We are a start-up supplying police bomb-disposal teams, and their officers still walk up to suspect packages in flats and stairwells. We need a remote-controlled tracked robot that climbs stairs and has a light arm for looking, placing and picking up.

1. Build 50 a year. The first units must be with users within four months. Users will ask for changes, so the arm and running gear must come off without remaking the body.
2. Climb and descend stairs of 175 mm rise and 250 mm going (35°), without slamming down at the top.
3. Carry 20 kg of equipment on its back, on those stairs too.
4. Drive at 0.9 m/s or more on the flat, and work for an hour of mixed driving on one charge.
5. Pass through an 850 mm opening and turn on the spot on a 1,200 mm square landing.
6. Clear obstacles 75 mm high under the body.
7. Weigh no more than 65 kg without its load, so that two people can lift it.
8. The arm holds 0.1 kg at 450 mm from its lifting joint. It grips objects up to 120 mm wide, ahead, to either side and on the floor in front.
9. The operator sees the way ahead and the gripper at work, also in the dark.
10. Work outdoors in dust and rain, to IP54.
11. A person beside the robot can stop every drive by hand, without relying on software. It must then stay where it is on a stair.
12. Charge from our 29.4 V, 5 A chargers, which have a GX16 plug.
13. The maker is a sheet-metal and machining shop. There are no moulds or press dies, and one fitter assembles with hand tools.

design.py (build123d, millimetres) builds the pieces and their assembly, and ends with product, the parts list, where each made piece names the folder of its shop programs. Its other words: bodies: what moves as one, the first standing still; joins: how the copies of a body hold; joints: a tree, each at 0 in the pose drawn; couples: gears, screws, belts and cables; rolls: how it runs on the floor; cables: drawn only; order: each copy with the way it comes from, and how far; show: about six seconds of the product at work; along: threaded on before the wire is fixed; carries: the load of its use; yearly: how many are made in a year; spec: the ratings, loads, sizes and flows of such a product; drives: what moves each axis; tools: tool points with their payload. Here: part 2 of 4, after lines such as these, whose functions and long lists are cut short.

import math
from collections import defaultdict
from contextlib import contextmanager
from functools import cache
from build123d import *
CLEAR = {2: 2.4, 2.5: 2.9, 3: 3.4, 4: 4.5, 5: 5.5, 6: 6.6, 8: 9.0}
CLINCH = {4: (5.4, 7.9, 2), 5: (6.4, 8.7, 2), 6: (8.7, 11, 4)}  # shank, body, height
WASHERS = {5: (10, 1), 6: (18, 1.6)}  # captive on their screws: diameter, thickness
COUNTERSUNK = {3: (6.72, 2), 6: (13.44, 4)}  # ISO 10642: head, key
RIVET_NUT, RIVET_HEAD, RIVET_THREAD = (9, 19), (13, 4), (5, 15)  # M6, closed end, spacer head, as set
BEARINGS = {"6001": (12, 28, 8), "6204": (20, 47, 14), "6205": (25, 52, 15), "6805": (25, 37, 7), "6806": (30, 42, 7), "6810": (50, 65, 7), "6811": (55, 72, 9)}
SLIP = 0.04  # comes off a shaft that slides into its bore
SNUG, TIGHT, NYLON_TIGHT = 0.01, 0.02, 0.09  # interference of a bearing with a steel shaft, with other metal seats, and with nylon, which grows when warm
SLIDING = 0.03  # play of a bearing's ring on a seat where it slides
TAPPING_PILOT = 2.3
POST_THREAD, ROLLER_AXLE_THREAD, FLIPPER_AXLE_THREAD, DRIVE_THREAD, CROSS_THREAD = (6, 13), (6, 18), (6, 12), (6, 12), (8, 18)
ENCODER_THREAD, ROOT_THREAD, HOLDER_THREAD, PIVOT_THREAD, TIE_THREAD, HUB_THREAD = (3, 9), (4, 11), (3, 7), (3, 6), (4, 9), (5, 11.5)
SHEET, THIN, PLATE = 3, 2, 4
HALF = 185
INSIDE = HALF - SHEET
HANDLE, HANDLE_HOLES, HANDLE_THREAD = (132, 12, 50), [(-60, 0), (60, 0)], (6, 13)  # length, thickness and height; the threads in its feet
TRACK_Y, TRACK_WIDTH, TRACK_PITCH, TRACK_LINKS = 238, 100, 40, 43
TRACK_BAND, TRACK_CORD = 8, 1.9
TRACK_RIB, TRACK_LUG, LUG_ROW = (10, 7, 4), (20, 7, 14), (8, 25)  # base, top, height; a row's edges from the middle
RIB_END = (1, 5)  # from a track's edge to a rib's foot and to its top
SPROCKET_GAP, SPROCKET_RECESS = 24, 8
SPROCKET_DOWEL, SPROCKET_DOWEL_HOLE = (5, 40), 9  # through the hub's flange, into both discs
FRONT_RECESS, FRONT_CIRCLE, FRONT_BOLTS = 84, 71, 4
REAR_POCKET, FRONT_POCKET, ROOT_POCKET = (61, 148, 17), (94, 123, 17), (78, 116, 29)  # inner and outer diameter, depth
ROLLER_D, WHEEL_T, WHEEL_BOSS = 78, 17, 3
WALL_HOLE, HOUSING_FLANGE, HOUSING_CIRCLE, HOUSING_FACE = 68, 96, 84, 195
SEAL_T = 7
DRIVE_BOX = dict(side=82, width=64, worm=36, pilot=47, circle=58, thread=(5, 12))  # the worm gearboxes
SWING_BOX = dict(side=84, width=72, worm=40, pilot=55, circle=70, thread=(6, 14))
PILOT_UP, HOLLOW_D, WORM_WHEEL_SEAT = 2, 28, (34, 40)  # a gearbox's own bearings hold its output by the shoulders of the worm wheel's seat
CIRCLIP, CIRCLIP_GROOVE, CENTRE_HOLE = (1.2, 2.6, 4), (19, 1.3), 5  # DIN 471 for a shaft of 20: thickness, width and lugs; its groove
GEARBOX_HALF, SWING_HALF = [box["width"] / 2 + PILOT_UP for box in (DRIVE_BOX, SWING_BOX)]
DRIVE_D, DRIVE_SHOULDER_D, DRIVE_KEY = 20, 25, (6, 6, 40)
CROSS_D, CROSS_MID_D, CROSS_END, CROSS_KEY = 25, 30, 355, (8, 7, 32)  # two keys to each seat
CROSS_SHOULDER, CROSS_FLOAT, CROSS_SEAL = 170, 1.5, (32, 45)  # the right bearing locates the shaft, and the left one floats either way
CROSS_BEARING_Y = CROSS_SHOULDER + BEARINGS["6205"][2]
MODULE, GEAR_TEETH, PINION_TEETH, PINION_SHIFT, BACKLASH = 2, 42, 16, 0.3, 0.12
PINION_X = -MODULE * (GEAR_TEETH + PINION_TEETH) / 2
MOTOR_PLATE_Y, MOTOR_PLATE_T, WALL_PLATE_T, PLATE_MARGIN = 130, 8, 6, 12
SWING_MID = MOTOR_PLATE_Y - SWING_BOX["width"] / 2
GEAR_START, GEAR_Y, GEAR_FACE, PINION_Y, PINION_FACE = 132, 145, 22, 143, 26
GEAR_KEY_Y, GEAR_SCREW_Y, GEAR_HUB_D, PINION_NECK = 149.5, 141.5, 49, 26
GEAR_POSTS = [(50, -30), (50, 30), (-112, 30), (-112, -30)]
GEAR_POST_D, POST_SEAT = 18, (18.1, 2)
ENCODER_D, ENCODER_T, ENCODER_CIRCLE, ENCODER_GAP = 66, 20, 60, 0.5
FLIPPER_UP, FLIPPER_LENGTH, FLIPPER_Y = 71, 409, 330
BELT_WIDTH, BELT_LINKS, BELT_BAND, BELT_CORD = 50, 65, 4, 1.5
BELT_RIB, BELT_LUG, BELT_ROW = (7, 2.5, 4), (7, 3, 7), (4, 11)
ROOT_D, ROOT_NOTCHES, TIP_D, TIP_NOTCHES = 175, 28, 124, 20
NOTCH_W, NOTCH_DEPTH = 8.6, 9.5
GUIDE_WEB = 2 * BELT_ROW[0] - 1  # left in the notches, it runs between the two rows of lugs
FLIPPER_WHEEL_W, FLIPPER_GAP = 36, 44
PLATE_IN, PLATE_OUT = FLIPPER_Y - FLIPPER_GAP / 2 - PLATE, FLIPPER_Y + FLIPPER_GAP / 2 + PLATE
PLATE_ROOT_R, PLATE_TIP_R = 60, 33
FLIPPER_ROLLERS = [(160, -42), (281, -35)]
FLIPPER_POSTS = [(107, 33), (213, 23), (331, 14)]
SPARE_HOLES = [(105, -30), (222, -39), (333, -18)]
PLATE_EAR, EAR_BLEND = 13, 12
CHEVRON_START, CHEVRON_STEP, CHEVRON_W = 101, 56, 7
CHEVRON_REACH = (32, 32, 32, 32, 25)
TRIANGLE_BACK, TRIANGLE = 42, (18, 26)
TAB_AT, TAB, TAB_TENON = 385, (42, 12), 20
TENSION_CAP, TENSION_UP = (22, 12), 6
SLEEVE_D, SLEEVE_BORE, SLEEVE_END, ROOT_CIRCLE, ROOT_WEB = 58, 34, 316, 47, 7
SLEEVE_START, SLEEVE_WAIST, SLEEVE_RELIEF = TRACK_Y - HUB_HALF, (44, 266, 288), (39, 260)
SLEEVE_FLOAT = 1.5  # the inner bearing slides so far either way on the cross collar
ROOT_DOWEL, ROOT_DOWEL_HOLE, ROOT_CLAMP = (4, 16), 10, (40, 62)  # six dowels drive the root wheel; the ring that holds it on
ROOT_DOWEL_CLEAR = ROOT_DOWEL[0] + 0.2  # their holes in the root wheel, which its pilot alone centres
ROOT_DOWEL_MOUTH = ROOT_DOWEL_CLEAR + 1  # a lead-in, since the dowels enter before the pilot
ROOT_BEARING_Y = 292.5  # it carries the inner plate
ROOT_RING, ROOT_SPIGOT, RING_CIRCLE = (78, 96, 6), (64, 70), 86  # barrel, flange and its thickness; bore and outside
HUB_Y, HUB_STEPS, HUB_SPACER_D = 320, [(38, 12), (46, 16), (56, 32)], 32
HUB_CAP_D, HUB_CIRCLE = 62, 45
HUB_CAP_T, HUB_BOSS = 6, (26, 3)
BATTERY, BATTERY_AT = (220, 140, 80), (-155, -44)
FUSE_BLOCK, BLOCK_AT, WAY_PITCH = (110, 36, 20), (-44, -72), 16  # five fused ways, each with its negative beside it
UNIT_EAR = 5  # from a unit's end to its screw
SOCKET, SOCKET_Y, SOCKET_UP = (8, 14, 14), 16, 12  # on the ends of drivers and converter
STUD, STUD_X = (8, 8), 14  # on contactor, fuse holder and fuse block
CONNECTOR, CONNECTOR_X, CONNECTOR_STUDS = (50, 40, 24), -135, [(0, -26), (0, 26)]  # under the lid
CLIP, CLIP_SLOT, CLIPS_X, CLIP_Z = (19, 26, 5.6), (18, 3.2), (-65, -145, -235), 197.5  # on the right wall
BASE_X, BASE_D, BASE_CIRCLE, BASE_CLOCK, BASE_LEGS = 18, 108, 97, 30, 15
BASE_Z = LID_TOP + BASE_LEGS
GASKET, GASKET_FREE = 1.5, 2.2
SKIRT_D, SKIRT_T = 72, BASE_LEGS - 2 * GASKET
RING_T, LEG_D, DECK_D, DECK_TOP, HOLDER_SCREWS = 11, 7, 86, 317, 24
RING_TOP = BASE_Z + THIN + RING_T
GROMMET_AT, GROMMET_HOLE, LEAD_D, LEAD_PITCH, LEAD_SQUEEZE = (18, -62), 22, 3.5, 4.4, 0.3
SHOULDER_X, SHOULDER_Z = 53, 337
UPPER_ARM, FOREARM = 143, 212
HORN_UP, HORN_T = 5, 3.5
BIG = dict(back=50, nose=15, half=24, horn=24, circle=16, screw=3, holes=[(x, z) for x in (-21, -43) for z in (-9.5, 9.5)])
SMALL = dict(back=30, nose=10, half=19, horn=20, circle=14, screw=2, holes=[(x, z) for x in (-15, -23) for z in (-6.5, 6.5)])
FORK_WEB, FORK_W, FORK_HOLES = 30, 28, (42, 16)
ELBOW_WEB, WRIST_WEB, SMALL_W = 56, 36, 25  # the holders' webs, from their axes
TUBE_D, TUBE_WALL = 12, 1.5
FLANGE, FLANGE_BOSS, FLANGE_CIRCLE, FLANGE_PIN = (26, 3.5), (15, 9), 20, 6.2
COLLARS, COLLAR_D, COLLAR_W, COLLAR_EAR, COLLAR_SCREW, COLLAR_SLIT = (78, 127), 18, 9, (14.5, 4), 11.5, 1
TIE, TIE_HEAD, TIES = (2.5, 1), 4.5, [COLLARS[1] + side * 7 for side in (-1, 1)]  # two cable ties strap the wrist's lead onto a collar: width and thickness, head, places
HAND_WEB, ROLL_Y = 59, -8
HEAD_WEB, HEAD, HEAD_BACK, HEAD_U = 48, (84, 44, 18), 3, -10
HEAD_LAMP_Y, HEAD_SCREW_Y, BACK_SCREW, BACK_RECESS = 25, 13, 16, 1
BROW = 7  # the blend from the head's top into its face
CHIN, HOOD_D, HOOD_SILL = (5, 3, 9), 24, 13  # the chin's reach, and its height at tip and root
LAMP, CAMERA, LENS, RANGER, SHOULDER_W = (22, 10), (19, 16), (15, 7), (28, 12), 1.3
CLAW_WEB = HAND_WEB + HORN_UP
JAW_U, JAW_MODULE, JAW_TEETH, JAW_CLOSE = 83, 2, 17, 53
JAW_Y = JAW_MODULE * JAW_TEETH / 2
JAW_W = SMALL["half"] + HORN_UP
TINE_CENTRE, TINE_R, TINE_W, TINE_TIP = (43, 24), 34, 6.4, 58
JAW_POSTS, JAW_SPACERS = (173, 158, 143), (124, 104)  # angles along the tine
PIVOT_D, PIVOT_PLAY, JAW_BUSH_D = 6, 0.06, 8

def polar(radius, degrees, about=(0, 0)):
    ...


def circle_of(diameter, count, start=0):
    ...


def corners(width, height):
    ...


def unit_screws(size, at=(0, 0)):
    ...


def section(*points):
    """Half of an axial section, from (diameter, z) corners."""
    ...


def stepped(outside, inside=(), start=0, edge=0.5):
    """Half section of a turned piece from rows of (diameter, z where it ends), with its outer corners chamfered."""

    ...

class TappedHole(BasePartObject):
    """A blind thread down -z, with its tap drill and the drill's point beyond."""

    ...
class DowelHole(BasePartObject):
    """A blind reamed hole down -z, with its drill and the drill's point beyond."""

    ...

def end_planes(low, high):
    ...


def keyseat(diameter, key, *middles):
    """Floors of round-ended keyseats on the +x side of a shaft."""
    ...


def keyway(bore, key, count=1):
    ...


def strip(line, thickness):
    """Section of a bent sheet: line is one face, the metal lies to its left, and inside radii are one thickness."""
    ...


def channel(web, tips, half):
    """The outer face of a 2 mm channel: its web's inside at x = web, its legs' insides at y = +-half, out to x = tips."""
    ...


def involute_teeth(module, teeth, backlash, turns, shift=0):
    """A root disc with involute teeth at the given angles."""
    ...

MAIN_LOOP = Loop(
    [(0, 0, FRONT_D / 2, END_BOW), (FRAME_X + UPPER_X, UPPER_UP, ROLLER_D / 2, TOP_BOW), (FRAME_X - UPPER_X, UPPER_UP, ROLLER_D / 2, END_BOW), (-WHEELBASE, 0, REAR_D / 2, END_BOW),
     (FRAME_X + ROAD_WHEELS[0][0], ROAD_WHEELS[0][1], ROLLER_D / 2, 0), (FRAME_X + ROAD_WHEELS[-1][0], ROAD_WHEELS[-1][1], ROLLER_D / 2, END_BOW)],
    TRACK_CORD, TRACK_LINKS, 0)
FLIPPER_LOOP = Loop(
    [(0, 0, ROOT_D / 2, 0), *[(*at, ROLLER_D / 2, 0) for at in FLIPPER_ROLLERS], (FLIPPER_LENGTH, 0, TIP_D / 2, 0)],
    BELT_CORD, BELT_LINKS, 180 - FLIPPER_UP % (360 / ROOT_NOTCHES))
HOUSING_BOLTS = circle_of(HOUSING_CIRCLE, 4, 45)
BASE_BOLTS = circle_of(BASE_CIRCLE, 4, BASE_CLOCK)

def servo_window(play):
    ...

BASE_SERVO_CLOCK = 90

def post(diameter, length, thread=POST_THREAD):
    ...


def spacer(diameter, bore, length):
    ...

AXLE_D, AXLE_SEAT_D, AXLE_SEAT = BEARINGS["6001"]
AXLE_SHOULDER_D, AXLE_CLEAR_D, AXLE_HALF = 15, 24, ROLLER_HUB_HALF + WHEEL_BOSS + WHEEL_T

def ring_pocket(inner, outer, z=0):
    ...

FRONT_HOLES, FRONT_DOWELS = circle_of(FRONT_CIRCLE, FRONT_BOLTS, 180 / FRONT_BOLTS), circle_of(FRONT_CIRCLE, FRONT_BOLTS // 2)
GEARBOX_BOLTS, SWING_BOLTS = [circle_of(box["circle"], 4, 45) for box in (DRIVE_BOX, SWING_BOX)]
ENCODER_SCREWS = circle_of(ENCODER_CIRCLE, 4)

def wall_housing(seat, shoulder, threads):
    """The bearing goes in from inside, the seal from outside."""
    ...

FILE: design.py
@cache
def make_locating_housing():
    return wall_housing(BEARINGS["6205"][1] - TIGHT, CROSS_BEARING_Y, ENCODER_SCREWS)


@cache
def make_floating_housing():
    return wall_housing(BEARINGS["6205"][1] + SLIDING, CROSS_BEARING_Y + CROSS_FLOAT, [])


@cache
def make_bearing_cover():
    with BuildPart() as cover:
        with BuildSketch():
            Circle(WALL_HOLE / 2 - 0.2)
            Circle(CROSS_SEAL[1] / 2, mode=Mode.SUBTRACT)
            with Locations(*ENCODER_SCREWS):
                Circle(CLEAR[3] / 2, mode=Mode.SUBTRACT)
        extrude(amount=THIN)
    return cover.part


END_SEAT = (*CROSS_KEY[:2], CROSS_END + CROSS_KEY[0] / 2 - SLEEVE_END)  # it runs out at the shaft's end
END_SEATS = [side * (SLEEVE_END + END_SEAT[2] / 2) for side in (-1, 1)]


@cache
def make_cross_shaft():  # the bearings slide on, and the end screws (M8, 8.8, 20 N m) clamp their inner rings through steel collars and spacers
    with BuildPart() as shaft:
        revolve(stepped([(CROSS_D - SLIP, -SLEEVE_END), (CROSS_D - SNUG, -CROSS_SHOULDER), (CROSS_MID_D - SLIP, CROSS_SHOULDER), (CROSS_D - SNUG, SLEEVE_END), (CROSS_D - SLIP, CROSS_END)], start=-CROSS_END))
        for turn in (0, 180):
            extrude(Rot(0, 0, turn) * keyseat(CROSS_D, END_SEAT, *END_SEATS), amount=CROSS_D, mode=Mode.SUBTRACT)
            extrude(Rot(0, 0, turn) * keyseat(CROSS_MID_D, CROSS_KEY, GEAR_KEY_Y), amount=CROSS_D, mode=Mode.SUBTRACT)
        with Locations(*end_planes(-CROSS_END, CROSS_END)):
            TappedHole(*CROSS_THREAD)
    return shaft.part


RING_SPACER_D, RING_SPACER_BORE = 28.5, CROSS_D + 0.2  # bears on the inner ring of a 6805 only


COLLAR_END = SLEEVE_START + BEARINGS["6806"][2] + SLEEVE_FLOAT


@cache
def make_cross_collar():  # the seal runs on it; the sleeve's inner bearing floats on its journal, out of the end screw's clamp
    shoulder, length = SLEEVE_START - SLEEVE_FLOAT - CROSS_BEARING_Y, COLLAR_END - CROSS_BEARING_Y
    with BuildPart() as collar:
        revolve(stepped([(CROSS_SEAL[0], shoulder), (BEARINGS["6806"][0] - SLIDING, length)], [(CROSS_D, length)], edge=0.3))
    return collar.part


@cache
def make_sleeve_spacer():
    return spacer(RING_SPACER_D, RING_SPACER_BORE, SLEEVE_END - BEARINGS["6805"][2] - COLLAR_END)


@cache
def make_hub_spacer():
    length = HUB_Y - SLEEVE_END
    with BuildPart() as ring:
        revolve(stepped([(RING_SPACER_D, 1), (HUB_SPACER_D, length)], [(RING_SPACER_BORE, length)], edge=0.3))
    return ring.part


ROOT_HOLES, ROOT_DOWELS = circle_of(ROOT_CIRCLE, 6), circle_of(ROOT_CIRCLE, 6, 30)


@cache
def make_sleeve():  # both outer rings are pressed in, since their load turns; the 6805 locates it
    (_, floating, floating_width), (_, seat, width), (journal, _, journal_width) = [BEARINGS[number] for number in ("6806", "6805", "6811")]
    waist, waist_start, waist_end = SLEEVE_WAIST
    with BuildPart() as sleeve:
        revolve(stepped([(SLEEVE_D - SLIP, TRACK_Y - SPROCKET_GAP / 2), (FRONT_RECESS, TRACK_Y + SPROCKET_GAP / 2), (SLEEVE_D - SLIP, ROOT_BEARING_Y), (journal + SNUG, ROOT_BEARING_Y + journal_width), (journal - SLIP, SLEEVE_END)],
                        [(floating - TIGHT, SLEEVE_START + floating_width), SLEEVE_RELIEF, (SLEEVE_BORE, SLEEVE_END - width), (seat - TIGHT, SLEEVE_END)], start=SLEEVE_START))
        extrude(ring_pocket(waist, FRONT_RECESS, waist_start), amount=waist_end - waist_start, mode=Mode.SUBTRACT)
        with Locations(Plane.XY.offset(TRACK_Y)):
            with Locations(*FRONT_HOLES):
                Hole(5 / 2)  # M5
            with Locations(*FRONT_DOWELS):
                Hole(SPROCKET_DOWEL[0] / 2)
        with Locations(Plane.XY.offset(SLEEVE_END)):
            with Locations(*ROOT_HOLES):
                TappedHole(*ROOT_THREAD)
            with Locations(*ROOT_DOWELS):
                DowelHole(ROOT_DOWEL[0], ROOT_DOWEL_HOLE)
    return sleeve.part


def gear_teeth(teeth, shift):
    return involute_teeth(MODULE, teeth, BACKLASH, [360 * k / teeth for k in range(teeth)], shift)


def tip_diameter(teeth, shift):
    return MODULE * (teeth + 2 + 2 * shift)


@cache
def make_flipper_gear():
    end = GEAR_Y + GEAR_FACE
    with BuildPart() as gear:
        revolve(stepped([(GEAR_HUB_D, GEAR_Y), (tip_diameter(GEAR_TEETH, -PINION_SHIFT), end)], [(CROSS_MID_D, end)], start=GEAR_START))
        extrude(Plane.XY.offset(GEAR_START) * gear_teeth(GEAR_TEETH, -PINION_SHIFT), amount=end - GEAR_START, mode=Mode.INTERSECT)
        extrude(keyway(CROSS_MID_D, CROSS_KEY, 2), amount=HALF, mode=Mode.SUBTRACT)
        with BuildSketch(Plane.YZ):
            with Locations((0, GEAR_SCREW_Y)):
                Circle(5 / 2)  # M5, onto a key
        extrude(amount=GEAR_HUB_D, mode=Mode.SUBTRACT)
    return gear.part


PINION_START, PINION_SHOULDER = SWING_MID - SWING_HALF + 1, SWING_MID + SWING_HALF


@cache
def make_flipper_pinion():  # in one piece with its shaft, which is keyed into the hollow gearbox
    end = PINION_Y + PINION_FACE
    with BuildPart() as pinion:
        revolve(stepped([(DRIVE_D - SLIP, PINION_SHOULDER), (PINION_NECK, PINION_Y), (tip_diameter(PINION_TEETH, PINION_SHIFT), end)], start=PINION_START))
        extrude(Plane.XY.offset(PINION_START) * gear_teeth(PINION_TEETH, PINION_SHIFT), amount=end - PINION_START, mode=Mode.INTERSECT)
        extrude(keyseat(DRIVE_D, DRIVE_KEY, SWING_MID), amount=DRIVE_D, mode=Mode.SUBTRACT)
        with Locations(end_planes(PINION_START, end)[1]):
            TappedHole(*DRIVE_THREAD)
    return pinion.part


MOTOR_BOLTS = [(PINION_X + x, y) for x, y in SWING_BOLTS]
MOTOR_BORES, WALL_BORES = {0: GEAR_HUB_D + 2, PINION_X: SWING_BOX["pilot"]}, {0: WALL_HOLE}
NUT_RELIEF, PLATE_WINDOW = 10, (-71, 54, 52)


def gear_plate(thickness, bores, spots, hole, windows=()):
    """The posts stand in seats on its upper face, which keep both plates' bores in line."""
    (front, low), (rear, high) = GEAR_POSTS[0], GEAR_POSTS[2]
    with BuildPart() as plate:
        with BuildSketch():
            with Locations(((front + rear) / 2, 0)):
                RectangleRounded(front - rear + 2 * PLATE_MARGIN, high - low + 2 * PLATE_MARGIN, PLATE_MARGIN)
            for x, width, height in windows:
                with Locations((x, 0)):
                    RectangleRounded(width, height, 16, mode=Mode.SUBTRACT)
        extrude(amount=thickness)
        for x, bore in bores.items():
            with Locations((x, 0)):
                Hole(bore / 2)
        with Locations(*spots):
            Hole(hole / 2)
        with Locations(Plane.XY.offset(thickness)), Locations(*GEAR_POSTS):
            CounterBoreHole(CLEAR[6] / 2, POST_SEAT[0] / 2, POST_SEAT[1])
    return plate.part


@cache
def make_motor_plate():
    return gear_plate(MOTOR_PLATE_T, MOTOR_BORES, MOTOR_BOLTS, CLEAR[6])


@cache
def make_wall_plate():  # it is piloted on the left bearing's housing, which sets the gears' centres
    return gear_plate(WALL_PLATE_T, WALL_BORES, HOUSING_BOLTS, NUT_RELIEF, [PLATE_WINDOW])


@cache
def make_gear_post():
    return post(GEAR_POST_D, INSIDE - WALL_PLATE_T - MOTOR_PLATE_Y - MOTOR_PLATE_T + 2 * POST_SEAT[1])


# ---------------------------------------------------------------- flippers
HUB_HOLES, RING_HOLES = circle_of(HUB_CIRCLE, 6, 30), circle_of(RING_CIRCLE, 4, 45)
TIP_SLOT = (FLIPPER_LENGTH - 2, FLIPPER_LENGTH + 17)


@cache
def flipper_outline():
    lean = math.degrees(math.acos((PLATE_ROOT_R - PLATE_TIP_R) / FLIPPER_LENGTH))
    tip, ears = (FLIPPER_LENGTH + 2, 0), [*FLIPPER_ROLLERS, SPARE_HOLES[1]]
    arms = [(CHEVRON_START + k * CHEVRON_STEP, reach, CHEVRON_W) for k, reach in enumerate(CHEVRON_REACH)] + [(TAB_AT - 11, 18, 5)]
    with BuildSketch() as outline:
        Circle(PLATE_ROOT_R)
        Polygon(polar(PLATE_ROOT_R, -lean), polar(PLATE_TIP_R, -lean, tip), polar(PLATE_TIP_R, lean, tip), polar(PLATE_ROOT_R, lean), align=None)
        with Locations(tip):
            Circle(PLATE_TIP_R)
        with Locations(*ears):
            Circle(PLATE_EAR)
        fillet(outline.vertices().filter_by(lambda v: any(abs(math.dist((v.X, v.Y), at) - PLATE_EAR) < 0.01 for at in ears)), EAR_BLEND)
        for apex, reach, width in arms:
            for hand in (1, -1):
                with Locations((apex - (reach + 5) / 2, hand * (reach + 5) / 2)):
                    RectangleRounded((reach - 5) * math.sqrt(2), width, 1, rotation=-45 * hand, mode=Mode.SUBTRACT)
        for k, size in enumerate((1, 1, 1, 1, 0.9, 0.65)):
            with Locations((CHEVRON_START + k * CHEVRON_STEP - TRIANGLE_BACK, 0)):
                Polygon((0, -size * TRIANGLE[1] / 2), (size * TRIANGLE[0], 0), (0, size * TRIANGLE[1] / 2), align=None, mode=Mode.SUBTRACT)
        with Locations(*FLIPPER_ROLLERS, *FLIPPER_POSTS):
            Circle(CLEAR[6] / 2, mode=Mode.SUBTRACT)
        with Locations(*SPARE_HOLES):
            Circle(2.5, mode=Mode.SUBTRACT)
        with Locations((TAB_AT, 0)):
            Rectangle(PLATE + 0.2, TAB_TENON + 0.2, mode=Mode.SUBTRACT)
        with Locations((sum(TIP_SLOT) / 2, 0)):
            SlotCenterToCenter(TIP_SLOT[1] - TIP_SLOT[0], AXLE_D + 0.3, mode=Mode.SUBTRACT)
    return outline.sketch


@cache
def make_outer_plate():
    with BuildPart() as plate:
        extrude(flipper_outline(), amount=PLATE)
        Hole(CROSS_D / 2 + 0.1)
        with Locations(*HUB_HOLES):
            Hole(CLEAR[5] / 2)
    return plate.part


@cache
def make_inner_plate():
    with BuildPart() as plate:
        extrude(flipper_outline(), amount=PLATE)
        Hole(ROOT_SPIGOT[1] / 2 + 0.15)
        with Locations(*RING_HOLES):
            Hole(CLEAR[4] / 2)
    return plate.part


@cache
def make_tension_tab():
    width, height = TAB
    with BuildPart() as tab:
        with BuildSketch():
            Polygon((-width / 2, 0), (width / 2, 0), (width / 2, 3), (8, height + 1), (-8, height + 1), (-width / 2, 3), align=None)
            Rectangle(TAB_TENON, PLATE - 1, align=(Align.CENTER, Align.MAX))
            with Locations((0, TENSION_UP)):
                Circle(CLEAR[5] / 2, mode=Mode.SUBTRACT)
        extrude(amount=PLATE)
    return tab.part


CAP_DEPTH = 10


@cache
def make_tension_cap():
    diameter, height = TENSION_CAP
    with BuildPart() as cap:
        revolve(stepped([(diameter, height)], [(AXLE_D, CAP_DEPTH), (0, height)]))
        with BuildSketch(Plane.YZ):
            with Locations((0, TENSION_UP)):
                Circle(5 / 2)  # M5
        extrude(amount=diameter, mode=Mode.SUBTRACT)
    return cap.part


@cache
def make_root_ring():  # it stays on the sleeve with its sealed bearing, and pilots the inner plate
    (barrel, flange, thick), (bore, spigot), (_, seat, width) = ROOT_RING, ROOT_SPIGOT, BEARINGS["6811"]
    end = PLATE_IN + PLATE - 0.5
    with BuildPart() as ring:
        revolve(stepped([(barrel, PLATE_IN - thick), (flange, PLATE_IN), (spigot, end)], [(seat - TIGHT, ROOT_BEARING_Y + width), (bore, end)], start=ROOT_BEARING_Y))
        with Locations(Plane.XY.offset(PLATE_IN)), Locations(*RING_HOLES):
            Hole(4 / 2)  # M4
    return ring.part


def notches(diameter, count):
    with BuildSketch() as row:
        with PolarLocations(diameter / 2, count):
            SlotOverall(2 * NOTCH_DEPTH, NOTCH_W)
    return row.sketch


WHEEL_HALF = FLIPPER_WHEEL_W / 2
NOTCH_LENGTH = WHEEL_HALF - GUIDE_WEB / 2
ROOT_PILOT = SLEEVE_END - (FLIPPER_Y - WHEEL_HALF)


@cache
def make_root_wheel():
    with BuildPart() as wheel:
        revolve(stepped([(ROOT_D, FLIPPER_WHEEL_W)], [(BEARINGS["6811"][0], ROOT_PILOT), (HUB_SPACER_D + 1.5, ROOT_PILOT + HUB_Y - SLEEVE_END - 0.5), (HUB_STEPS[0][0] + 1.5, ROOT_PILOT + ROOT_WEB), (HUB_CAP_D + 6, FLIPPER_WHEEL_W)]))
        for face in end_planes(0, FLIPPER_WHEEL_W):
            extrude(face * notches(ROOT_D, ROOT_NOTCHES), amount=-NOTCH_LENGTH, mode=Mode.SUBTRACT)
        extrude(ring_pocket(*ROOT_POCKET[:2], FLIPPER_WHEEL_W), amount=-ROOT_POCKET[2], mode=Mode.SUBTRACT)
        with Locations(*ROOT_HOLES):
            Hole(CLEAR[4] / 2)
        with Locations(Plane((0, 0, ROOT_PILOT), x_dir=(1, 0, 0), z_dir=(0, 0, -1))), Locations(*ROOT_DOWELS):
            CounterSinkHole(ROOT_DOWEL_CLEAR / 2, ROOT_DOWEL_MOUTH / 2, counter_sink_angle=90)
    return wheel.part


@cache
def make_root_clamp():  # it spreads six screws (M4, 2 N m) over the nylon and shuts the dowels in
    with BuildPart() as clamp:
        extrude(ring_pocket(*ROOT_CLAMP), amount=SHEET)
        with Locations(*ROOT_HOLES):
            Hole(CLEAR[4] / 2)
    return clamp.part


WHEEL_SEAT = WHEEL_HALF - AXLE_SEAT
WHEEL_BORE = [(AXLE_SEAT_D - NYLON_TIGHT, -WHEEL_SEAT), (AXLE_CLEAR_D, WHEEL_SEAT), (AXLE_SEAT_D - NYLON_TIGHT, WHEEL_HALF)]
ROLLER_WAIST = (48, 2 * BELT_ROW[1] + 2)


@cache
def make_tip_wheel():
    with BuildPart() as wheel:
        revolve(stepped([(TIP_D, WHEEL_HALF)], WHEEL_BORE, start=-WHEEL_HALF))
        for face in end_planes(-WHEEL_HALF, WHEEL_HALF):
            extrude(face * notches(TIP_D, TIP_NOTCHES), amount=-NOTCH_LENGTH, mode=Mode.SUBTRACT)
    return wheel.part


@cache
def make_flipper_roller():
    with BuildPart() as roller:
        revolve(stepped([(ROLLER_D, WHEEL_HALF)], WHEEL_BORE, start=-WHEEL_HALF, edge=0.8))
        with BuildSketch():  # its rims guide the lugs
            Circle(ROLLER_D)
            Circle(ROLLER_WAIST[0] / 2, mode=Mode.SUBTRACT)
        extrude(amount=ROLLER_WAIST[1] / 2, both=True, mode=Mode.SUBTRACT)
    return roller.part


def flipper_axle(end):
    return stepped([(AXLE_D - SLIP, -WHEEL_HALF), (AXLE_D + SNUG, -WHEEL_SEAT), (AXLE_SHOULDER_D, WHEEL_SEAT), (AXLE_D + SNUG, WHEEL_HALF), (AXLE_D - SLIP, end)], start=-end)


@cache
def make_flipper_axle():
    end = FLIPPER_GAP / 2 - 0.2
    with BuildPart() as axle:
        revolve(flipper_axle(end))
        with Locations(*end_planes(-end, end)):
            TappedHole(*FLIPPER_AXLE_THREAD)
    return axle.part


@cache
def make_tip_axle():
    with BuildPart() as axle:
        revolve(flipper_axle(FLIPPER_GAP / 2 + PLATE + CAP_DEPTH - 0.5))
    return axle.part


@cache
def make_axle_spacer():
    return spacer(16, AXLE_D, FLIPPER_GAP / 2 - WHEEL_HALF)


@cache
def make_flipper_post():
    return post(14, FLIPPER_GAP)


HUB_FACE = HUB_STEPS[-1][1]


@cache
def make_flipper_hub():
    with BuildPart() as hub:
        revolve(stepped(HUB_STEPS, [(CROSS_D, HUB_FACE)]))
        extrude(keyway(CROSS_D, CROSS_KEY, 2), amount=HUB_FACE, mode=Mode.SUBTRACT)
        with Locations(Plane.XY.offset(HUB_FACE)), Locations(*HUB_HOLES):
            TappedHole(*HUB_THREAD)
    return hub.part


@cache
def make_hub_cap():
    top = HUB_CAP_T + HUB_BOSS[1]
    with BuildPart() as cap:
        revolve(stepped([(HUB_CAP_D, HUB_CAP_T), (HUB_BOSS[0], top)], [(CLEAR[8], top)]))
        with Locations(*HUB_HOLES):
            Hole(CLEAR[5] / 2)
    return cap.part


# ---------------------------------------------------------------- arm; a link's x runs along it and its y along the joint
def horn_holes(servo):
    return circle_of(servo["circle"], 4, 45)


BASE_SERVO_HOLES = [(-z, x) for x, z in SMALL["holes"]]
HOLDER_HOLES = corners(HOLDER_SCREWS, HOLDER_SCREWS)
FLANGE_HOLES = circle_of(FLANGE_CIRCLE, 4, 45)
HORN_HOLE = SMALL["horn"] + 1

def round_servo(thickness):
    with BuildPart() as ring:
        with BuildSketch():
            Circle(SKIRT_D / 2)
            add(servo_window(1), rotation=BASE_SERVO_CLOCK, mode=Mode.SUBTRACT)
        extrude(amount=thickness)
    return ring.part


@cache
def make_servo_skirt():  # between two gaskets, it shuts the lid's window round the base servo
    return round_servo(SKIRT_T)


@cache
def make_servo_gasket():
    return round_servo(GASKET_FREE)


@cache
def make_base_plate():
    with BuildPart() as plate:
        with BuildSketch():
            Circle(BASE_D / 2)
            for spots, hole in (([(0, 0)], HORN_HOLE), (BASE_SERVO_HOLES, CLEAR[2]), (BASE_BOLTS, CLEAR[4])):
                with Locations(*spots):
                    Circle(hole / 2, mode=Mode.SUBTRACT)
        extrude(amount=THIN)
    return plate.part


@cache
def make_bearing_ring():  # it nests inside the four spacers, clamped between the plates
    _, seat, width = BEARINGS["6810"]
    with BuildPart() as ring:
        revolve(stepped([(BASE_CIRCLE - LEG_D - 0.2, RING_T)], [(seat - 4, RING_T - width), (seat + SLIDING, RING_T)]))
    return ring.part


@cache
def make_clamp_ring():
    with BuildPart() as ring:
        with BuildSketch():
            Circle(BASE_D / 2)
            Circle(BEARINGS["6810"][1] / 2 - 2, mode=Mode.SUBTRACT)
            with Locations(*BASE_BOLTS):
                Circle(CLEAR[4] / 2, mode=Mode.SUBTRACT)
        extrude(amount=THIN)
    return ring.part


TABLE_Z, TABLE_FLOOR, TABLE_POCKET, TABLE_HOLE = BASE_Z + HORN_UP, 4, 24, 5
TABLE_T = DECK_TOP - TABLE_Z


@cache
def make_turntable():
    seat = BEARINGS["6810"][0]
    with BuildPart() as table:
        revolve(stepped([(seat + SNUG, RING_TOP - TABLE_Z), (seat + 4, TABLE_T - 3), (DECK_D, TABLE_T)], [(0, TABLE_FLOOR), (TABLE_POCKET, TABLE_T)]))
        Hole(TABLE_HOLE / 2)
        with Locations(*horn_holes(SMALL)):
            Hole(CLEAR[3] / 2)
        with Locations(Plane.XY.offset(TABLE_T)), Locations(*HOLDER_HOLES):
            TappedHole(*HOLDER_THREAD)
    return table.part


def holder_leg(servo, boss):
    """The holes in a leg that holds a servo's case."""
    with BuildSketch() as holes:
        with Locations(*servo["holes"]):
            Circle(CLEAR[servo["screw"]] / 2)
        with Locations(((servo["holes"][0][0] + servo["holes"][-1][0]) / 2, 0)):
            Circle(boss / 2)
    return holes.sketch


def fork_leg(servo):
    """The holes in a leg that is screwed to a horn."""
    with BuildSketch() as holes:
        Circle(3)
        with Locations(*horn_holes(servo)):
            Circle(CLEAR[3] / 2)
    return holes.sketch


def flange_web():
    with BuildSketch() as holes:
        Circle(TUBE_D / 2 - TUBE_WALL)
        with Locations(*FLANGE_HOLES):
            Circle(CLEAR[3] / 2)
    return holes.sketch


SEAT_WEB = SHOULDER_Z - DECK_TOP - THIN
SEAT_LINE = channel(-SEAT_WEB, BIG["nose"], BIG["half"])
SEAT_SPAN = (-BIG["back"] - 2, -BIG["horn"] / 2 - 2)
SEAT_PLANE = Plane((0, 0, 0), x_dir=(0, 0, 1), z_dir=(-1, 0, 0))


@cache
def make_shoulder_holder():
    with BuildPart() as holder:
        extrude(SEAT_PLANE.offset(-SEAT_SPAN[1]) * strip(SEAT_LINE, THIN), amount=SEAT_SPAN[1] - SEAT_SPAN[0], dir=(-1, 0, 0))
        extrude(Plane.XZ * holder_leg(BIG, 9), amount=2 * BIG["half"], both=True, mode=Mode.SUBTRACT)
        with Locations((BASE_X - SHOULDER_X, 0)), Locations(*HOLDER_HOLES):
            Hole(CLEAR[3] / 2)
    return holder.part


FORK_LINE = channel(FORK_WEB, -FORK_W / 2, BIG["half"] + HORN_UP)


def round_nose(width, length):
    with BuildSketch() as leg:
        Circle(width / 2)
        Rectangle(length, width, align=(Align.MIN, Align.CENTER))
    return leg.sketch


@cache
def make_fork():
    with BuildPart() as fork:
        extrude(strip(FORK_LINE, THIN), amount=FORK_W / 2, both=True)
        with BuildSketch(Plane.XZ):
            add(round_nose(FORK_W, FORK_WEB + THIN))
            add(fork_leg(BIG), mode=Mode.SUBTRACT)
            with Locations((FORK_WEB - 9, 0)), GridLocations(0, 14, 1, 2):
                Circle(2.5, mode=Mode.SUBTRACT)
        extrude(amount=2 * BIG["half"], both=True, mode=Mode.INTERSECT)
        with BuildSketch(Plane.YZ):
            add(flange_web())
            with Locations(*corners(*FORK_HOLES)):
                Circle(1.5)
        extrude(amount=FORK_WEB + THIN, mode=Mode.SUBTRACT)
    return fork.part


ELBOW_LINE = channel(-ELBOW_WEB, -BIG["horn"] / 2 - 2, BIG["half"])
WRIST_LINE = channel(-WRIST_WEB, -SMALL["horn"] / 2 - 1, SMALL["half"])


def holder(servo, line, width, boss):
    with BuildPart() as bracket:
        extrude(strip(line, THIN), amount=width / 2, both=True)
        extrude(Plane.XZ * holder_leg(servo, boss), amount=2 * servo["half"], both=True, mode=Mode.SUBTRACT)
        extrude(Plane.YZ * flange_web(), amount=line[1][0], mode=Mode.SUBTRACT)
    return bracket.part


@cache
def make_elbow_holder():
    return holder(BIG, ELBOW_LINE, 2 * BIG["nose"], 9)


@cache
def make_wrist_holder():
    return holder(SMALL, WRIST_LINE, SMALL_W, 6)


@cache
def make_tube_flange():
    with BuildPart() as flange:
        revolve(stepped([FLANGE, FLANGE_BOSS], [(TUBE_D + 0.1, FLANGE_BOSS[1])], edge=0.3))
        with Locations(*FLANGE_HOLES):
            Hole(3 / 2)  # M3
        with Locations(Plane.YZ), Locations((0, FLANGE_PIN)):
            Hole(1)
    return flange.part


TUBE_START = FORK_WEB + THIN
UPPER_TUBE, FORE_TUBE = UPPER_ARM - ELBOW_WEB - THIN - TUBE_START, FOREARM - WRIST_WEB - THIN - TUBE_START


def arm_tube(length):
    with BuildPart() as tube:
        with BuildSketch():
            Circle(TUBE_D / 2)
            Circle(TUBE_D / 2 - TUBE_WALL, mode=Mode.SUBTRACT)
        extrude(amount=length)
        with Locations(Plane.YZ), Locations((0, FLANGE_PIN), (0, length - FLANGE_PIN)):
            Hole(1)
    return tube.part


@cache
def make_upper_tube():
    return arm_tube(UPPER_TUBE)


@cache
def make_forearm_tube():
    return arm_tube(FORE_TUBE)


@cache
def make_collar_half():
    reach, ear = COLLAR_EAR
    with BuildPart() as half:
        with BuildSketch() as outline:
            Circle(COLLAR_D / 2)
            Rectangle(2 * reach, 2 * ear)
            fillet(outline.vertices().filter_by(lambda v: abs(v.X) < reach - 1 and v.Y > 1), 1.6)
            Circle(TUBE_D / 2, mode=Mode.SUBTRACT)
            split(bisect_by=Plane.XZ.offset(-COLLAR_SLIT / 2), keep=Keep.BOTTOM)
        extrude(amount=COLLAR_W / 2, both=True)
        with BuildSketch(Plane.XZ):
            with Locations((COLLAR_SCREW, 0)):
                Circle(CLEAR[2] / 2)
            with Locations((-COLLAR_SCREW, 0)):
                Circle(2 / 2)  # M2
        extrude(amount=-COLLAR_D, mode=Mode.SUBTRACT)
    return half.part


HAND_LINE = channel(HAND_WEB, -SMALL_W / 2, SMALL["half"] + HORN_UP)
HEAD_LINE = channel(HEAD_WEB, -SMALL_W / 2, SMALL["half"] + HORN_UP + THIN)


def wrist_leg(web, holes):
    with BuildSketch() as leg:
        add(round_nose(SMALL_W, web + THIN))
        add(fork_leg(SMALL), mode=Mode.SUBTRACT)
        for x, diameter in holes:
            with Locations((x, 0)):
                Circle(diameter / 2, mode=Mode.SUBTRACT)
    return leg.sketch


@cache
def make_hand_bracket():
    with BuildPart() as bracket:
        extrude(strip(HAND_LINE, THIN), amount=SMALL_W / 2, both=True)
        extrude(Plane.XZ * wrist_leg(HAND_WEB, [(22, 4), (31, 6)]), amount=2 * SMALL["half"], both=True, mode=Mode.INTERSECT)
        with BuildSketch(Plane.YZ.offset(HAND_WEB)):
            with Locations((ROLL_Y, 0)):
                Circle(HORN_HOLE / 2)
            with Locations(*[(ROLL_Y - x, z) for x, z in SMALL["holes"]]):
                Circle(CLEAR[2] / 2)
        extrude(amount=THIN, mode=Mode.SUBTRACT)
    return bracket.part


HEAD_SCREW_U = HEAD_U + HEAD[2] / 2


@cache
def make_camera_bracket():
    with BuildPart() as bracket:
        extrude(strip(HEAD_LINE, THIN), amount=SMALL_W / 2, both=True)
        extrude(Plane.XZ * wrist_leg(HEAD_WEB, [(22, 7), (31, 5)]), amount=2 * SMALL["half"], both=True, mode=Mode.INTERSECT)
        with BuildSketch(Plane.YZ.offset(HEAD_WEB)):
            with Locations((0, -HEAD_SCREW_U)), GridLocations(2 * HEAD_SCREW_Y, 0, 2, 1):
                Circle(CLEAR[3] / 2)
        extrude(amount=THIN, mode=Mode.SUBTRACT)
    return bracket.part


def head_outline():
    x, y = HEAD[0] / 2, HEAD[1] / 2
    with BuildSketch() as outline:
        Polygon((-x + 4, -y), (x - 4, -y), (x, -y + 4), (x, y - 13), (x - 9, y), (-x + 9, y), (-x, y - 13), (-x, -y + 4), align=None)
        fillet(outline.vertices(), 3)
    return outline.sketch


@cache
def make_camera_case():
    (reach, tip, root), low = CHIN, -HEAD[1] / 2
    with BuildPart() as case:
        extrude(head_outline(), amount=HEAD[2])
        chamfer(case.edges().group_by(Axis.Z)[-1], 1.5)
        with BuildSketch(Plane.YZ) as profile:
            Rectangle(HEAD[1], HEAD[2], align=(Align.CENTER, Align.MIN))
            fillet(profile.vertices().sort_by_distance((HEAD[1], HEAD[2]))[0], BROW)
        extrude(amount=HEAD[0], both=True, mode=Mode.INTERSECT)
        with BuildSketch(Plane.XY.offset(LAMP[1] + 2)):  # a recess round each lamp, open to the side
            with Locations((HEAD_LAMP_Y - HOOD_D / 2, -HOOD_SILL)):
                Rectangle(HEAD[0] / 2, HOOD_SILL, align=(Align.MIN, Align.MIN))
            with Locations((HEAD_LAMP_Y + HOOD_D / 2, 0)):
                SlotOverall(2 * HOOD_D, HOOD_D)
            mirror(about=Plane.YZ)
        extrude(amount=HEAD[2], mode=Mode.SUBTRACT)
        with BuildSketch(Plane.YZ):  # the chin
            Polygon((low, HEAD[2] - 2), (low + root, HEAD[2] - 2), (low + root, HEAD[2]), (low + tip, HEAD[2] + reach), (low, HEAD[2] + reach), align=None)
        extrude(amount=HEAD[0] / 2 - 6, both=True)
        Hole(LENS[0] / 2 + 0.3)
        with BuildSketch():
            Rectangle(CAMERA[0] + 0.6, CAMERA[0] + 0.6)
        extrude(amount=CAMERA[1], mode=Mode.SUBTRACT)
        with Locations(end_planes(0, HEAD[2])[1]):
            with GridLocations(2 * HEAD_LAMP_Y, 0, 2, 1):
                CounterBoreHole(LAMP[0] / 2 - 1, LAMP[0] / 2 + 0.3, LAMP[1])
            with GridLocations(0, 2 * BACK_SCREW, 1, 2):
                Hole(TAPPING_PILOT / 2, 9)
        with Locations(Plane.XZ.offset(HEAD[1] / 2)), Locations((0, HEAD[2] / 2)), GridLocations(2 * HEAD_SCREW_Y, 0, 2, 1):
            Hole(TAPPING_PILOT / 2, 9)
    return case.part


@cache
def make_camera_back():
    with BuildPart() as back:
        extrude(head_outline(), amount=HEAD_BACK)
        chamfer(back.edges().group_by(Axis.Z)[0], 1)
        with BuildSketch():
            with Locations((0, BACK_SCREW)):
                SlotOverall(20, 8)
            with Locations((0, -BACK_SCREW), (-22, BACK_SCREW)):
                Circle(3.5)
        extrude(amount=BACK_RECESS, mode=Mode.SUBTRACT)
        with GridLocations(HEAD_LAMP_Y, 0, 3, 1):
            Hole(4)
        with GridLocations(0, 2 * BACK_SCREW, 1, 2):
            Hole(CLEAR[3] / 2)
    return back.part


CLAW_LINE = channel(CLAW_WEB + THIN, JAW_U + 11, SMALL["half"])
CLAW_SPAN = (-JAW_Y, JAW_Y + 9)
CLAW_SERVO_HOLES = [(JAW_U + z, -JAW_Y - x) for x, z in SMALL["holes"]]


@cache
def make_claw_frame():
    with BuildPart() as frame:
        extrude(Plane.XZ.offset(-CLAW_SPAN[1]) * strip(CLAW_LINE, THIN), amount=CLAW_SPAN[1] - CLAW_SPAN[0], dir=(0, -1, 0))
        with BuildSketch():
            with Locations((JAW_U + 10, -JAW_Y)):  # the horns slide in from the front
                SlotCenterToCenter(20, HORN_HOLE)
            with Locations(*CLAW_SERVO_HOLES):
                Circle(CLEAR[2] / 2)
            with Locations((JAW_U, JAW_Y)):
                Circle(JAW_BUSH_D / 2)
        extrude(amount=JAW_W, both=True, mode=Mode.SUBTRACT)
        extrude(Plane.YZ * fork_leg(SMALL), amount=CLAW_WEB + THIN, mode=Mode.SUBTRACT)
    return frame.part


def on_tine(degrees, out=0):
    return polar(TINE_R + out, degrees, TINE_CENTRE)


def tine_outline():
    heel, half = JAW_POSTS[0], TINE_W / 2
    with BuildSketch() as outline:
        with BuildLine():
            ThreePointArc(on_tine(heel, half), on_tine(120, half), on_tine(TINE_TIP, half))
            ThreePointArc(on_tine(TINE_TIP, half), on_tine(TINE_TIP - 1.6, half - 1.1), on_tine(TINE_TIP, half - 2.2))
            ThreePointArc(on_tine(TINE_TIP, half - 2.2), on_tine(110, -half), on_tine(heel, -half))
            ThreePointArc(on_tine(heel, -half), on_tine(heel + 5.4), on_tine(heel, half))
        make_face()
    return outline.sketch


@cache
def make_tine():
    with BuildPart() as tine:
        extrude(tine_outline(), amount=THIN)
        with Locations(*map(on_tine, JAW_POSTS + JAW_SPACERS)):
            Hole(CLEAR[2] / 2)
    return tine.part


def jaw_outline(first_tooth):
    heel = on_tine(JAW_POSTS[0])
    with BuildSketch() as outline:
        add(involute_teeth(JAW_MODULE, JAW_TEETH, 0.15, [-90 + (first_tooth + k) * 360 / JAW_TEETH for k in range(5)]))
        add(tine_outline())
        Polygon((-9, 8), (9, 4), (heel[0] + 2, heel[1]), (heel[0] - 2, heel[1] + 1), align=None)
        with Locations(*map(on_tine, JAW_POSTS + JAW_SPACERS)):
            Circle(CLEAR[2] / 2, mode=Mode.SUBTRACT)
    return outline.sketch


@cache
def make_drive_jaw():
    with BuildPart() as jaw:
        extrude(jaw_outline(-1), amount=THIN)
        extrude(fork_leg(SMALL), amount=THIN, mode=Mode.SUBTRACT)
    return jaw.part


@cache
def make_idle_jaw():
    with BuildPart() as jaw:
        extrude(jaw_outline(-0.5), amount=THIN)
        Hole(CLEAR[3] / 2)
    return jaw.part


@cache
def make_jaw_pivot():
    with BuildPart() as pivot:
        revolve(stepped([(PIVOT_D - PIVOT_PLAY, JAW_W)], start=-JAW_W, edge=0.3))
        with Locations(*end_planes(-JAW_W, JAW_W)):
            TappedHole(*PIVOT_THREAD)
    return pivot.part


@cache
def make_jaw_bush():
    flange = HORN_UP - THIN - 0.2
    with BuildPart() as bush:
        revolve(stepped([(JAW_BUSH_D - 0.1, 0), (11, flange)], [(PIVOT_D, flange)], start=-THIN, edge=0.2))
    return bush.part


# ---------------------------------------------------------------- bought parts
CAP_HEADS = {2: (3.8, 1.5), 3: (5.5, 2.5), 4: (7, 3), 5: (8.5, 4), 6: (10, 5), 8: (13, 6)}  # diameter, key
BUTTON_HEADS = {3: (5.7, 2), 4: (7.6, 2.5), 5: (9.5, 3), 6: (10.5, 4)}
BUTTON_FLANGE = (13.6, 1.2)  # ISO 7380-2, M6


def shank(thread, length):
    tip = min(0.6, 0.12 * thread)
    return [(0, -length), (thread - 2 * tip, -length), (thread, tip - length)]


def hexagon(across, z=0):
    with BuildSketch(Plane.XY.offset(z)) as flats:
        RegularPolygon(across / 2, 6, major_radius=False)
    return flats.sketch


@cache
def make_cap_screw(thread, length, washer=False):
    head, key = CAP_HEADS[thread]
    seat = [(WASHERS[thread][0], 0), WASHERS[thread], (head, WASHERS[thread][1])] if washer else [(head, 0)]
    top = seat[-1][1] + thread
    with BuildPart() as screw:
        revolve(section(*shank(thread, length), (thread, 0), *seat, (head, top - 0.1 * thread), (0.9 * head, top), (0, top)))
        extrude(hexagon(key, top), amount=-0.55 * thread, mode=Mode.SUBTRACT)
    return screw.part


@cache
def make_button_screw(thread, length, washer=None):
    """washer: the diameter and thickness of a flange or captive washer under the head."""
    head, key = BUTTON_HEADS[thread]
    high, seat = 0.55 * thread, washer[1] if washer else 0
    under = [(washer[0] / 2, 0), (washer[0] / 2, seat)] if washer else []
    with BuildPart() as screw:
        with BuildSketch(Plane.XZ):
            with BuildLine():
                Polyline((0.2 * head, seat + high), (0, seat + high), *[(d / 2, z) for d, z in shank(thread, length)], (thread / 2, 0), *under, (head / 2, seat), (head / 2, seat + 0.15 * high))
                ThreePointArc((head / 2, seat + 0.15 * high), (0.38 * head, seat + 0.68 * high), (0.2 * head, seat + high))
            make_face()
        revolve()
        extrude(hexagon(key, seat + high), amount=-0.6 * high, mode=Mode.SUBTRACT)
    return screw.part


@cache
def make_countersunk_screw(thread, length):
    head, key = COUNTERSUNK[thread]
    with BuildPart() as screw:
        revolve(section(*shank(thread, length), (thread, (thread - head) / 2), (head, 0), (0, 0)))
        extrude(hexagon(key), amount=-0.65 * key, mode=Mode.SUBTRACT)
    return screw.part


@cache
def make_jack_screw(thread, length):
    with BuildPart() as screw:
        revolve(section(*shank(thread, length), (thread, 0), (0, 0)))
        extrude(hexagon(10), amount=4)
    return screw.part


@cache
def make_set_screw(thread=4, length=5):
    with BuildPart() as screw:
        revolve(section(*shank(thread, length), (thread, 0), (0, 0)))
        extrude(hexagon(thread / 2), amount=-2, mode=Mode.SUBTRACT)
    return screw.part


@cache
def make_tapping_screw():
    with BuildPart() as screw:
        revolve(section((0, -9.5), (0.6, -9.5), (2.9, -7.2), (2.9, 0), (5.5, 0), (5.5, 1.4), (3.6, 2.4), (0, 2.4)))
        with Locations((0, 0, 2.4)):
            Box(3, 0.7, 2.6, mode=Mode.SUBTRACT)
            Box(0.7, 3, 2.6, mode=Mode.SUBTRACT)
    return screw.part


@cache
def make_nut(thread, across, height, collar=0):
    with BuildPart() as nut:
        extrude(hexagon(across), amount=height)
        if collar:
            revolve(section((0, height), (0.94 * across, height), (0.8 * across, height + collar), (0, height + collar)))
        Hole(thread / 2)
    return nut.part


@cache
def make_rivet_nut():
    (body, length), (head, height), (start, end) = RIVET_NUT, RIVET_HEAD, RIVET_THREAD
    with BuildPart() as nut:
        revolve(section((0, -length), (body - 1, -length), (body, 0.5 - length), (body, 0), (head, 0), (head, height), (7, height), (7, -start), (6, -start), (6, -end - 2), (0, -end - 2)))
    return nut.part


@cache
def make_clinch_stud(thread, length):
    with BuildPart() as stud:
        revolve(section((0, 0), (thread, 0), *[(d, -z) for d, z in shank(thread, length)[::-1]]))
    return stud.part


@cache
def make_clinch_nut(thread):
    neck, body, height = CLINCH[thread]
    with BuildPart() as nut:
        revolve(section((thread, -0.9), (neck, -0.9), (neck, 0), (body, 0), (body, height), (thread, height)))
    return nut.part


@cache
def make_sleeve_part(diameter, bore, length):
    """Plain round standoffs, spacers, washers and flat seals."""
    with BuildPart() as part:
        revolve(section((bore, 0), (diameter, 0), (diameter, length), (bore, length)))
    return part.part


@cache
def make_dowel(diameter, length):
    with BuildPart() as pin:
        revolve(stepped([(diameter, length)], edge=0.1 * diameter))
    return pin.part


@cache
def make_retaining_ring():
    (thick, width, lug), bore = CIRCLIP, CIRCLIP_GROOVE[0]
    eyes = [polar(bore / 2 + lug / 2, turn) for turn in (-15, 15)]
    with BuildPart() as ring:
        with BuildSketch():
            Circle(bore / 2 + width)
            with Locations(*eyes):
                Circle(lug / 2 + 0.2)
                Circle(1, mode=Mode.SUBTRACT)
            Circle(bore / 2, mode=Mode.SUBTRACT)
            Rectangle(bore, 1, align=(Align.MIN, Align.CENTER), mode=Mode.SUBTRACT)
        extrude(amount=thick)
    return ring.part


@cache
def make_key(width, height, length, square=False):
    with BuildPart() as key:
        with BuildSketch(Plane.YZ):
            (Rectangle if square else SlotOverall)(length, width, rotation=90)
        extrude(amount=height)
    return key.part


@cache
def make_bearing_part(number, ring):
    bore, outside, width = BEARINGS[number]
    race = bore + 0.32 * (outside - bore)
    low, high = (bore, race) if ring == "inner" else (race + 0.55, outside)
    with BuildPart() as part:
        revolve(stepped([(high, width)], [(low, width)], edge=0.3))
    return part.part


@cache
def make_seal(bore, outside):
    with BuildPart() as seal:
        revolve(section((outside, 0), (outside, SEAL_T), (bore + 1, SEAL_T), (bore, 2), (bore + 4, 1), (bore + 5, SEAL_T - 2), (outside - 4, SEAL_T - 2), (outside - 4, 0)))
    return seal.part


@cache
def make_knob():
    with BuildPart() as knob:
        revolve(section(*shank(6, 20), (6, 0), (14, 0), (14, 10), (12, 11), (0, 11)))
        with Locations((0, 0, 7)), PolarLocations(7.4, 12):
            Cylinder(0.9, 10, mode=Mode.SUBTRACT)
    return knob.part


@cache
def make_handle():
    (length, thick, height), (screw, depth) = HANDLE, HANDLE_THREAD
    with BuildPart() as handle:
        extrude(Plane.XZ * strip([(length / 2, 0), (length / 2, height), (-length / 2, height), (-length / 2, 0)], thick), amount=thick / 2, both=True)
        for face in (0, -1):
            chamfer(handle.edges().group_by(Axis.Y)[face], 1.5)
        with Locations(*HANDLE_HOLES):
            Cylinder(screw / 2, depth, align=(Align.CENTER, Align.CENTER, Align.MIN), mode=Mode.SUBTRACT)
    return handle.part


@cache
def make_grommet():
    with BuildPart() as grommet:
        barb, lip = GROMMET_HOLE + 1.6, GROMMET_HOLE + 5
        revolve(section((0, -2), (GROMMET_HOLE - 1, -2), (barb, 0), (GROMMET_HOLE, 0), (GROMMET_HOLE, SHEET), (lip, SHEET), (lip - 1, SHEET + 1.5), (0, SHEET + 1.5)))
        with GridLocations(LEAD_PITCH, LEAD_PITCH, 2, 2):
            Hole((LEAD_D - LEAD_SQUEEZE) / 2)
    return grommet.part


def track_block(size, foot, way, lengths):
    """A rib (way 1) or lug (way -1) that stands on the face foot from the inner one; lengths are those of its base and top."""
    base, top, height = size
    low, high = foot - way, foot + way * height
    trapezium = lambda wide, narrow: [(low, -wide / 2), (high, -narrow / 2), (high, narrow / 2), (low, wide / 2)][::way]
    with BuildPart() as block:
        with BuildSketch():
            Polygon(*trapezium(base, top), align=None)
        extrude(amount=lengths[0] / 2, both=True)
        with BuildSketch(Plane.XZ):
            Polygon(*trapezium(*lengths), align=None)
        extrude(amount=base, both=True, mode=Mode.INTERSECT)
    return block.part


def rubber_track(loop, width, band, rib, ribs_per_link, lug, row):
    with BuildPart() as track:
        extrude(loop.outline(band) - loop.outline(0), amount=width / 2, both=True)
        with Locations(*loop.places(ribs_per_link)):
            add(track_block(rib, band, 1, [width - 2 * end for end in RIB_END]))
        with Locations(*loop.places()), Locations(*[(0, 0, side * sum(row) / 2) for side in (1, -1)]):
            add(track_block(lug, 0, -1, [row[1] - row[0]] * 2))
    return track.part


@cache
def make_main_track():
    return rubber_track(MAIN_LOOP, TRACK_WIDTH, TRACK_BAND, TRACK_RIB, 2, TRACK_LUG, LUG_ROW)


@cache
def make_flipper_track():
    return rubber_track(FLIPPER_LOOP, BELT_WIDTH, BELT_BAND, BELT_RIB, 1, BELT_LUG, BELT_ROW)


DRIVE_MOTOR = [(50, 45), (76, 55), (72, 170), (64, 205), (48, 218)]  # diameter and end of worm housing, flange, motor, brake and sensor cap
FLIPPER_MOTOR = [(54, 48), (62, 56), (56, 100), (58, 185), (54, 210), (44, 220)]  # worm housing, flange, planetary stage, motor, brake, sensor cap


def gearmotor_case(box, motor):
    half, (screw, depth) = box["width"] / 2, box["thread"]
    with BuildPart() as case:
        with BuildSketch():
            RectangleRounded(box["side"], box["side"], 16)
        extrude(amount=half, both=True)
        Cylinder(box["pilot"] / 2 - 0.03, 2 * (half + PILOT_UP))
        start = -motor[0][1]
        for diameter, end in motor:
            with BuildSketch(Plane.YZ.offset(start)):
                with Locations((box["worm"], 0)):
                    Circle(diameter / 2)
            extrude(amount=end - start)
            start = end
        with Locations(*end_planes(-half - PILOT_UP, half + PILOT_UP)):
            CounterBoreHole(HOLLOW_D / 2 + 0.1, 20.5, PILOT_UP)
        Cylinder(WORM_WHEEL_SEAT[0] / 2 + 0.1, WORM_WHEEL_SEAT[1] + 0.1, mode=Mode.SUBTRACT)
        with Locations(*end_planes(-half, half)), Locations(*circle_of(box["circle"], 4, 45)):
            Cylinder(screw / 2, depth, align=(Align.CENTER, Align.CENTER, Align.MAX), mode=Mode.SUBTRACT)
    return case.part


def hollow_output(half):
    seat, length = WORM_WHEEL_SEAT
    with BuildPart() as output:
        revolve(stepped([(HOLLOW_D, -length / 2), (seat, length / 2), (HOLLOW_D, half)], [(DRIVE_D, half)], start=-half))
        extrude(keyway(DRIVE_D, DRIVE_KEY), amount=half, both=True, mode=Mode.SUBTRACT)
    return output.part


@cache
def make_drive_gearmotor():
    return gearmotor_case(DRIVE_BOX, DRIVE_MOTOR)


@cache
def make_drive_output():
    return hollow_output(GEARBOX_HALF)


@cache
def make_flipper_gearmotor():
    return gearmotor_case(SWING_BOX, FLIPPER_MOTOR)


@cache
def make_flipper_output():
    return hollow_output(SWING_HALF)


ENCODER_HUB, ENCODER_SET = (40, 18), ENCODER_T + 13  # its set screw lies under the hatch


@cache
def make_encoder_case():
    with BuildPart() as case:
        revolve(stepped([(ENCODER_D, ENCODER_T)], [(ENCODER_HUB[0] + 2 * ENCODER_GAP, ENCODER_T)]))
        with Locations(*ENCODER_SCREWS):
            Hole(CLEAR[3] / 2)
    return case.part


@cache
def make_encoder_hub():
    top = ENCODER_T + ENCODER_HUB[1]
    with BuildPart() as hub:
        revolve(stepped([(ENCODER_HUB[0], top)], [(CROSS_MID_D, top)], start=1))
        with BuildSketch(Plane.YZ):
            with Locations((0, ENCODER_SET)):
                Circle(4 / 2)
        extrude(amount=ENCODER_D, mode=Mode.SUBTRACT)
    return hub.part


CASE_THREAD, CASE_COVER, SEAM = 6, 8, 0.5


def servo_case(servo):
    """Its output axis is z, and its body lies toward -x."""
    with BuildPart() as case:
        with BuildSketch() as outline:
            with Locations(((servo["nose"] - servo["back"]) / 2, 0)):
                Rectangle(servo["nose"] + servo["back"], 2 * servo["nose"])
            chamfer(outline.vertices().group_by(Axis.X)[-1], servo["nose"] / 3)
            fillet(outline.vertices().group_by(Axis.X)[0], 2)
        extrude(amount=servo["half"], both=True)
        with BuildSketch(*end_planes(CASE_COVER - servo["half"], servo["half"] - CASE_COVER)):  # the seams of its two covers
            Circle(2 * servo["back"])
            add(offset(outline.sketch, -SEAM, mode=Mode.PRIVATE), mode=Mode.SUBTRACT)
        extrude(amount=SEAM, mode=Mode.SUBTRACT)
        Hole(4.05)
        with Locations(*end_planes(-servo["half"], servo["half"])), Locations(*servo["holes"]):
            Cylinder(servo["screw"] / 2, CASE_THREAD, align=(Align.CENTER, Align.CENTER, Align.MAX), mode=Mode.SUBTRACT)
    return case.part


def servo_output(servo):
    """Horn and idler; the horn has a 25-tooth spline and four M3 holes."""
    top, half = servo["half"] + HORN_UP, servo["half"] + 0.05
    with BuildPart() as output:
        revolve(stepped([(servo["horn"], HORN_T - top), (9.5, -half), (8, half), (9.5, top - HORN_T), (servo["horn"], top)], start=-top, edge=0))
        with Locations(*horn_holes(servo)):
            Hole(3 / 2)
    return output.part


@cache
def make_big_servo():
    return servo_case(BIG)


@cache
def make_big_horn():
    return servo_output(BIG)


@cache
def make_small_servo():
    return servo_case(SMALL)


@cache
def make_small_horn():
    return servo_output(SMALL)


@cache
def make_battery():
    with BuildPart() as battery:
        Box(*BATTERY, align=(Align.CENTER, Align.CENTER, Align.MIN))
        fillet(battery.edges().filter_by(Axis.Z), 4)
        with Locations((20 - BATTERY[0] / 2, 0, BATTERY[2])):  # keyed power and charge sockets
            Box(18, 70, 12, align=(Align.CENTER, Align.CENTER, Align.MIN))
    return battery.part


UNIT_FOOT = 3


@cache
def make_unit(length, width, height, fins=0, ways=0):
    """A cased unit on a foot with two screw holes: finned, with keyed sockets; with a row of sockets on top; or plain, with terminal studs."""
    with BuildPart() as unit:
        with BuildSketch():
            RectangleRounded(length, width, 3)
            with Locations(*unit_screws((length, width))):
                Circle(CLEAR[4] / 2, mode=Mode.SUBTRACT)
        extrude(amount=UNIT_FOOT)
        with BuildSketch():
            RectangleRounded(length - 4 * UNIT_EAR, width, 2)
        extrude(amount=height)
        if fins:
            with Locations((0, 0, height)), GridLocations(0, 6, 1, fins):
                Box(length, 3, 10, mode=Mode.SUBTRACT)
            with Locations((0, 0, SOCKET_UP)), GridLocations(length - 4 * UNIT_EAR + SOCKET[0], 2 * SOCKET_Y, 2, 2):
                Box(*SOCKET)
        elif ways:
            with Locations((0, 0, height)), GridLocations(WAY_PITCH, 0, ways, 1):
                Box(WAY_PITCH - 4, width - 12, 8)
        else:
            with Locations((0, 0, height + STUD[1] / 2)), GridLocations(2 * STUD_X, 0, 2, 1):
                Cylinder(STUD[0] / 2, STUD[1])
    return unit.part


@cache
def make_arm_connector():
    with BuildPart() as connector:
        with BuildSketch():
            SlotCenterToCenter(2 * CONNECTOR_STUDS[1][1], 14, rotation=90)
            with Locations(*CONNECTOR_STUDS):
                Circle(CLEAR[3] / 2, mode=Mode.SUBTRACT)
        extrude(amount=UNIT_FOOT)
        with BuildSketch():
            RectangleRounded(*CONNECTOR[:2], 3)
        extrude(amount=CONNECTOR[2])
    return connector.part


@cache
def make_cable_clip():
    with BuildPart() as clip:
        Box(*CLIP, align=(Align.CENTER, Align.CENTER, Align.MIN))
        with Locations((0, 0, CLIP[2] / 2)):
            Box(CLIP[0], *CLIP_SLOT, mode=Mode.SUBTRACT)
    return clip.part


TIED_Y = (COLLAR_D + LEAD_D) / 2


@cache
def make_cable_tie():
    """Drawn tight round the forearm's tube and a lead, which lies toward +x."""
    width, thick = TIE
    lean = math.degrees(math.acos((TUBE_D - LEAD_D) / 2 / TIED_Y))
    with BuildPart() as tie:
        with BuildSketch():
            with Locations((0, -TUBE_D / 2)):
                Rectangle(TIE_HEAD, TIE_HEAD, align=(Align.CENTER, Align.MAX))
            for out, mode in ((thick, Mode.ADD), (0, Mode.SUBTRACT)):
                tube, lead = TUBE_D / 2 + out, LEAD_D / 2 + out
                Circle(tube, mode=mode)
                with Locations((TIED_Y, 0)):
                    Circle(lead, mode=mode)
                Polygon(polar(tube, -lean), polar(lead, -lean, (TIED_Y, 0)), polar(lead, lean, (TIED_Y, 0)), polar(tube, lean), align=None, mode=mode)
        extrude(amount=width / 2, both=True)
    return tie.part


RADIO = (46, 24, 14)


@cache
def make_radio():
    with BuildPart() as radio:
        with BuildSketch():
            RectangleRounded(*RADIO[:2], 2)
        extrude(amount=RADIO[2])
    return radio.part


@cache
def make_lamp():
    diameter, length = LAMP
    with BuildPart() as lamp:
        revolve(section((0, -length), (diameter, -length), (diameter, 0), (diameter - 2 * SHOULDER_W, 0), (diameter - 2 * SHOULDER_W, 1.5), (8, 2.5), (0, 2.5)))
    return lamp.part
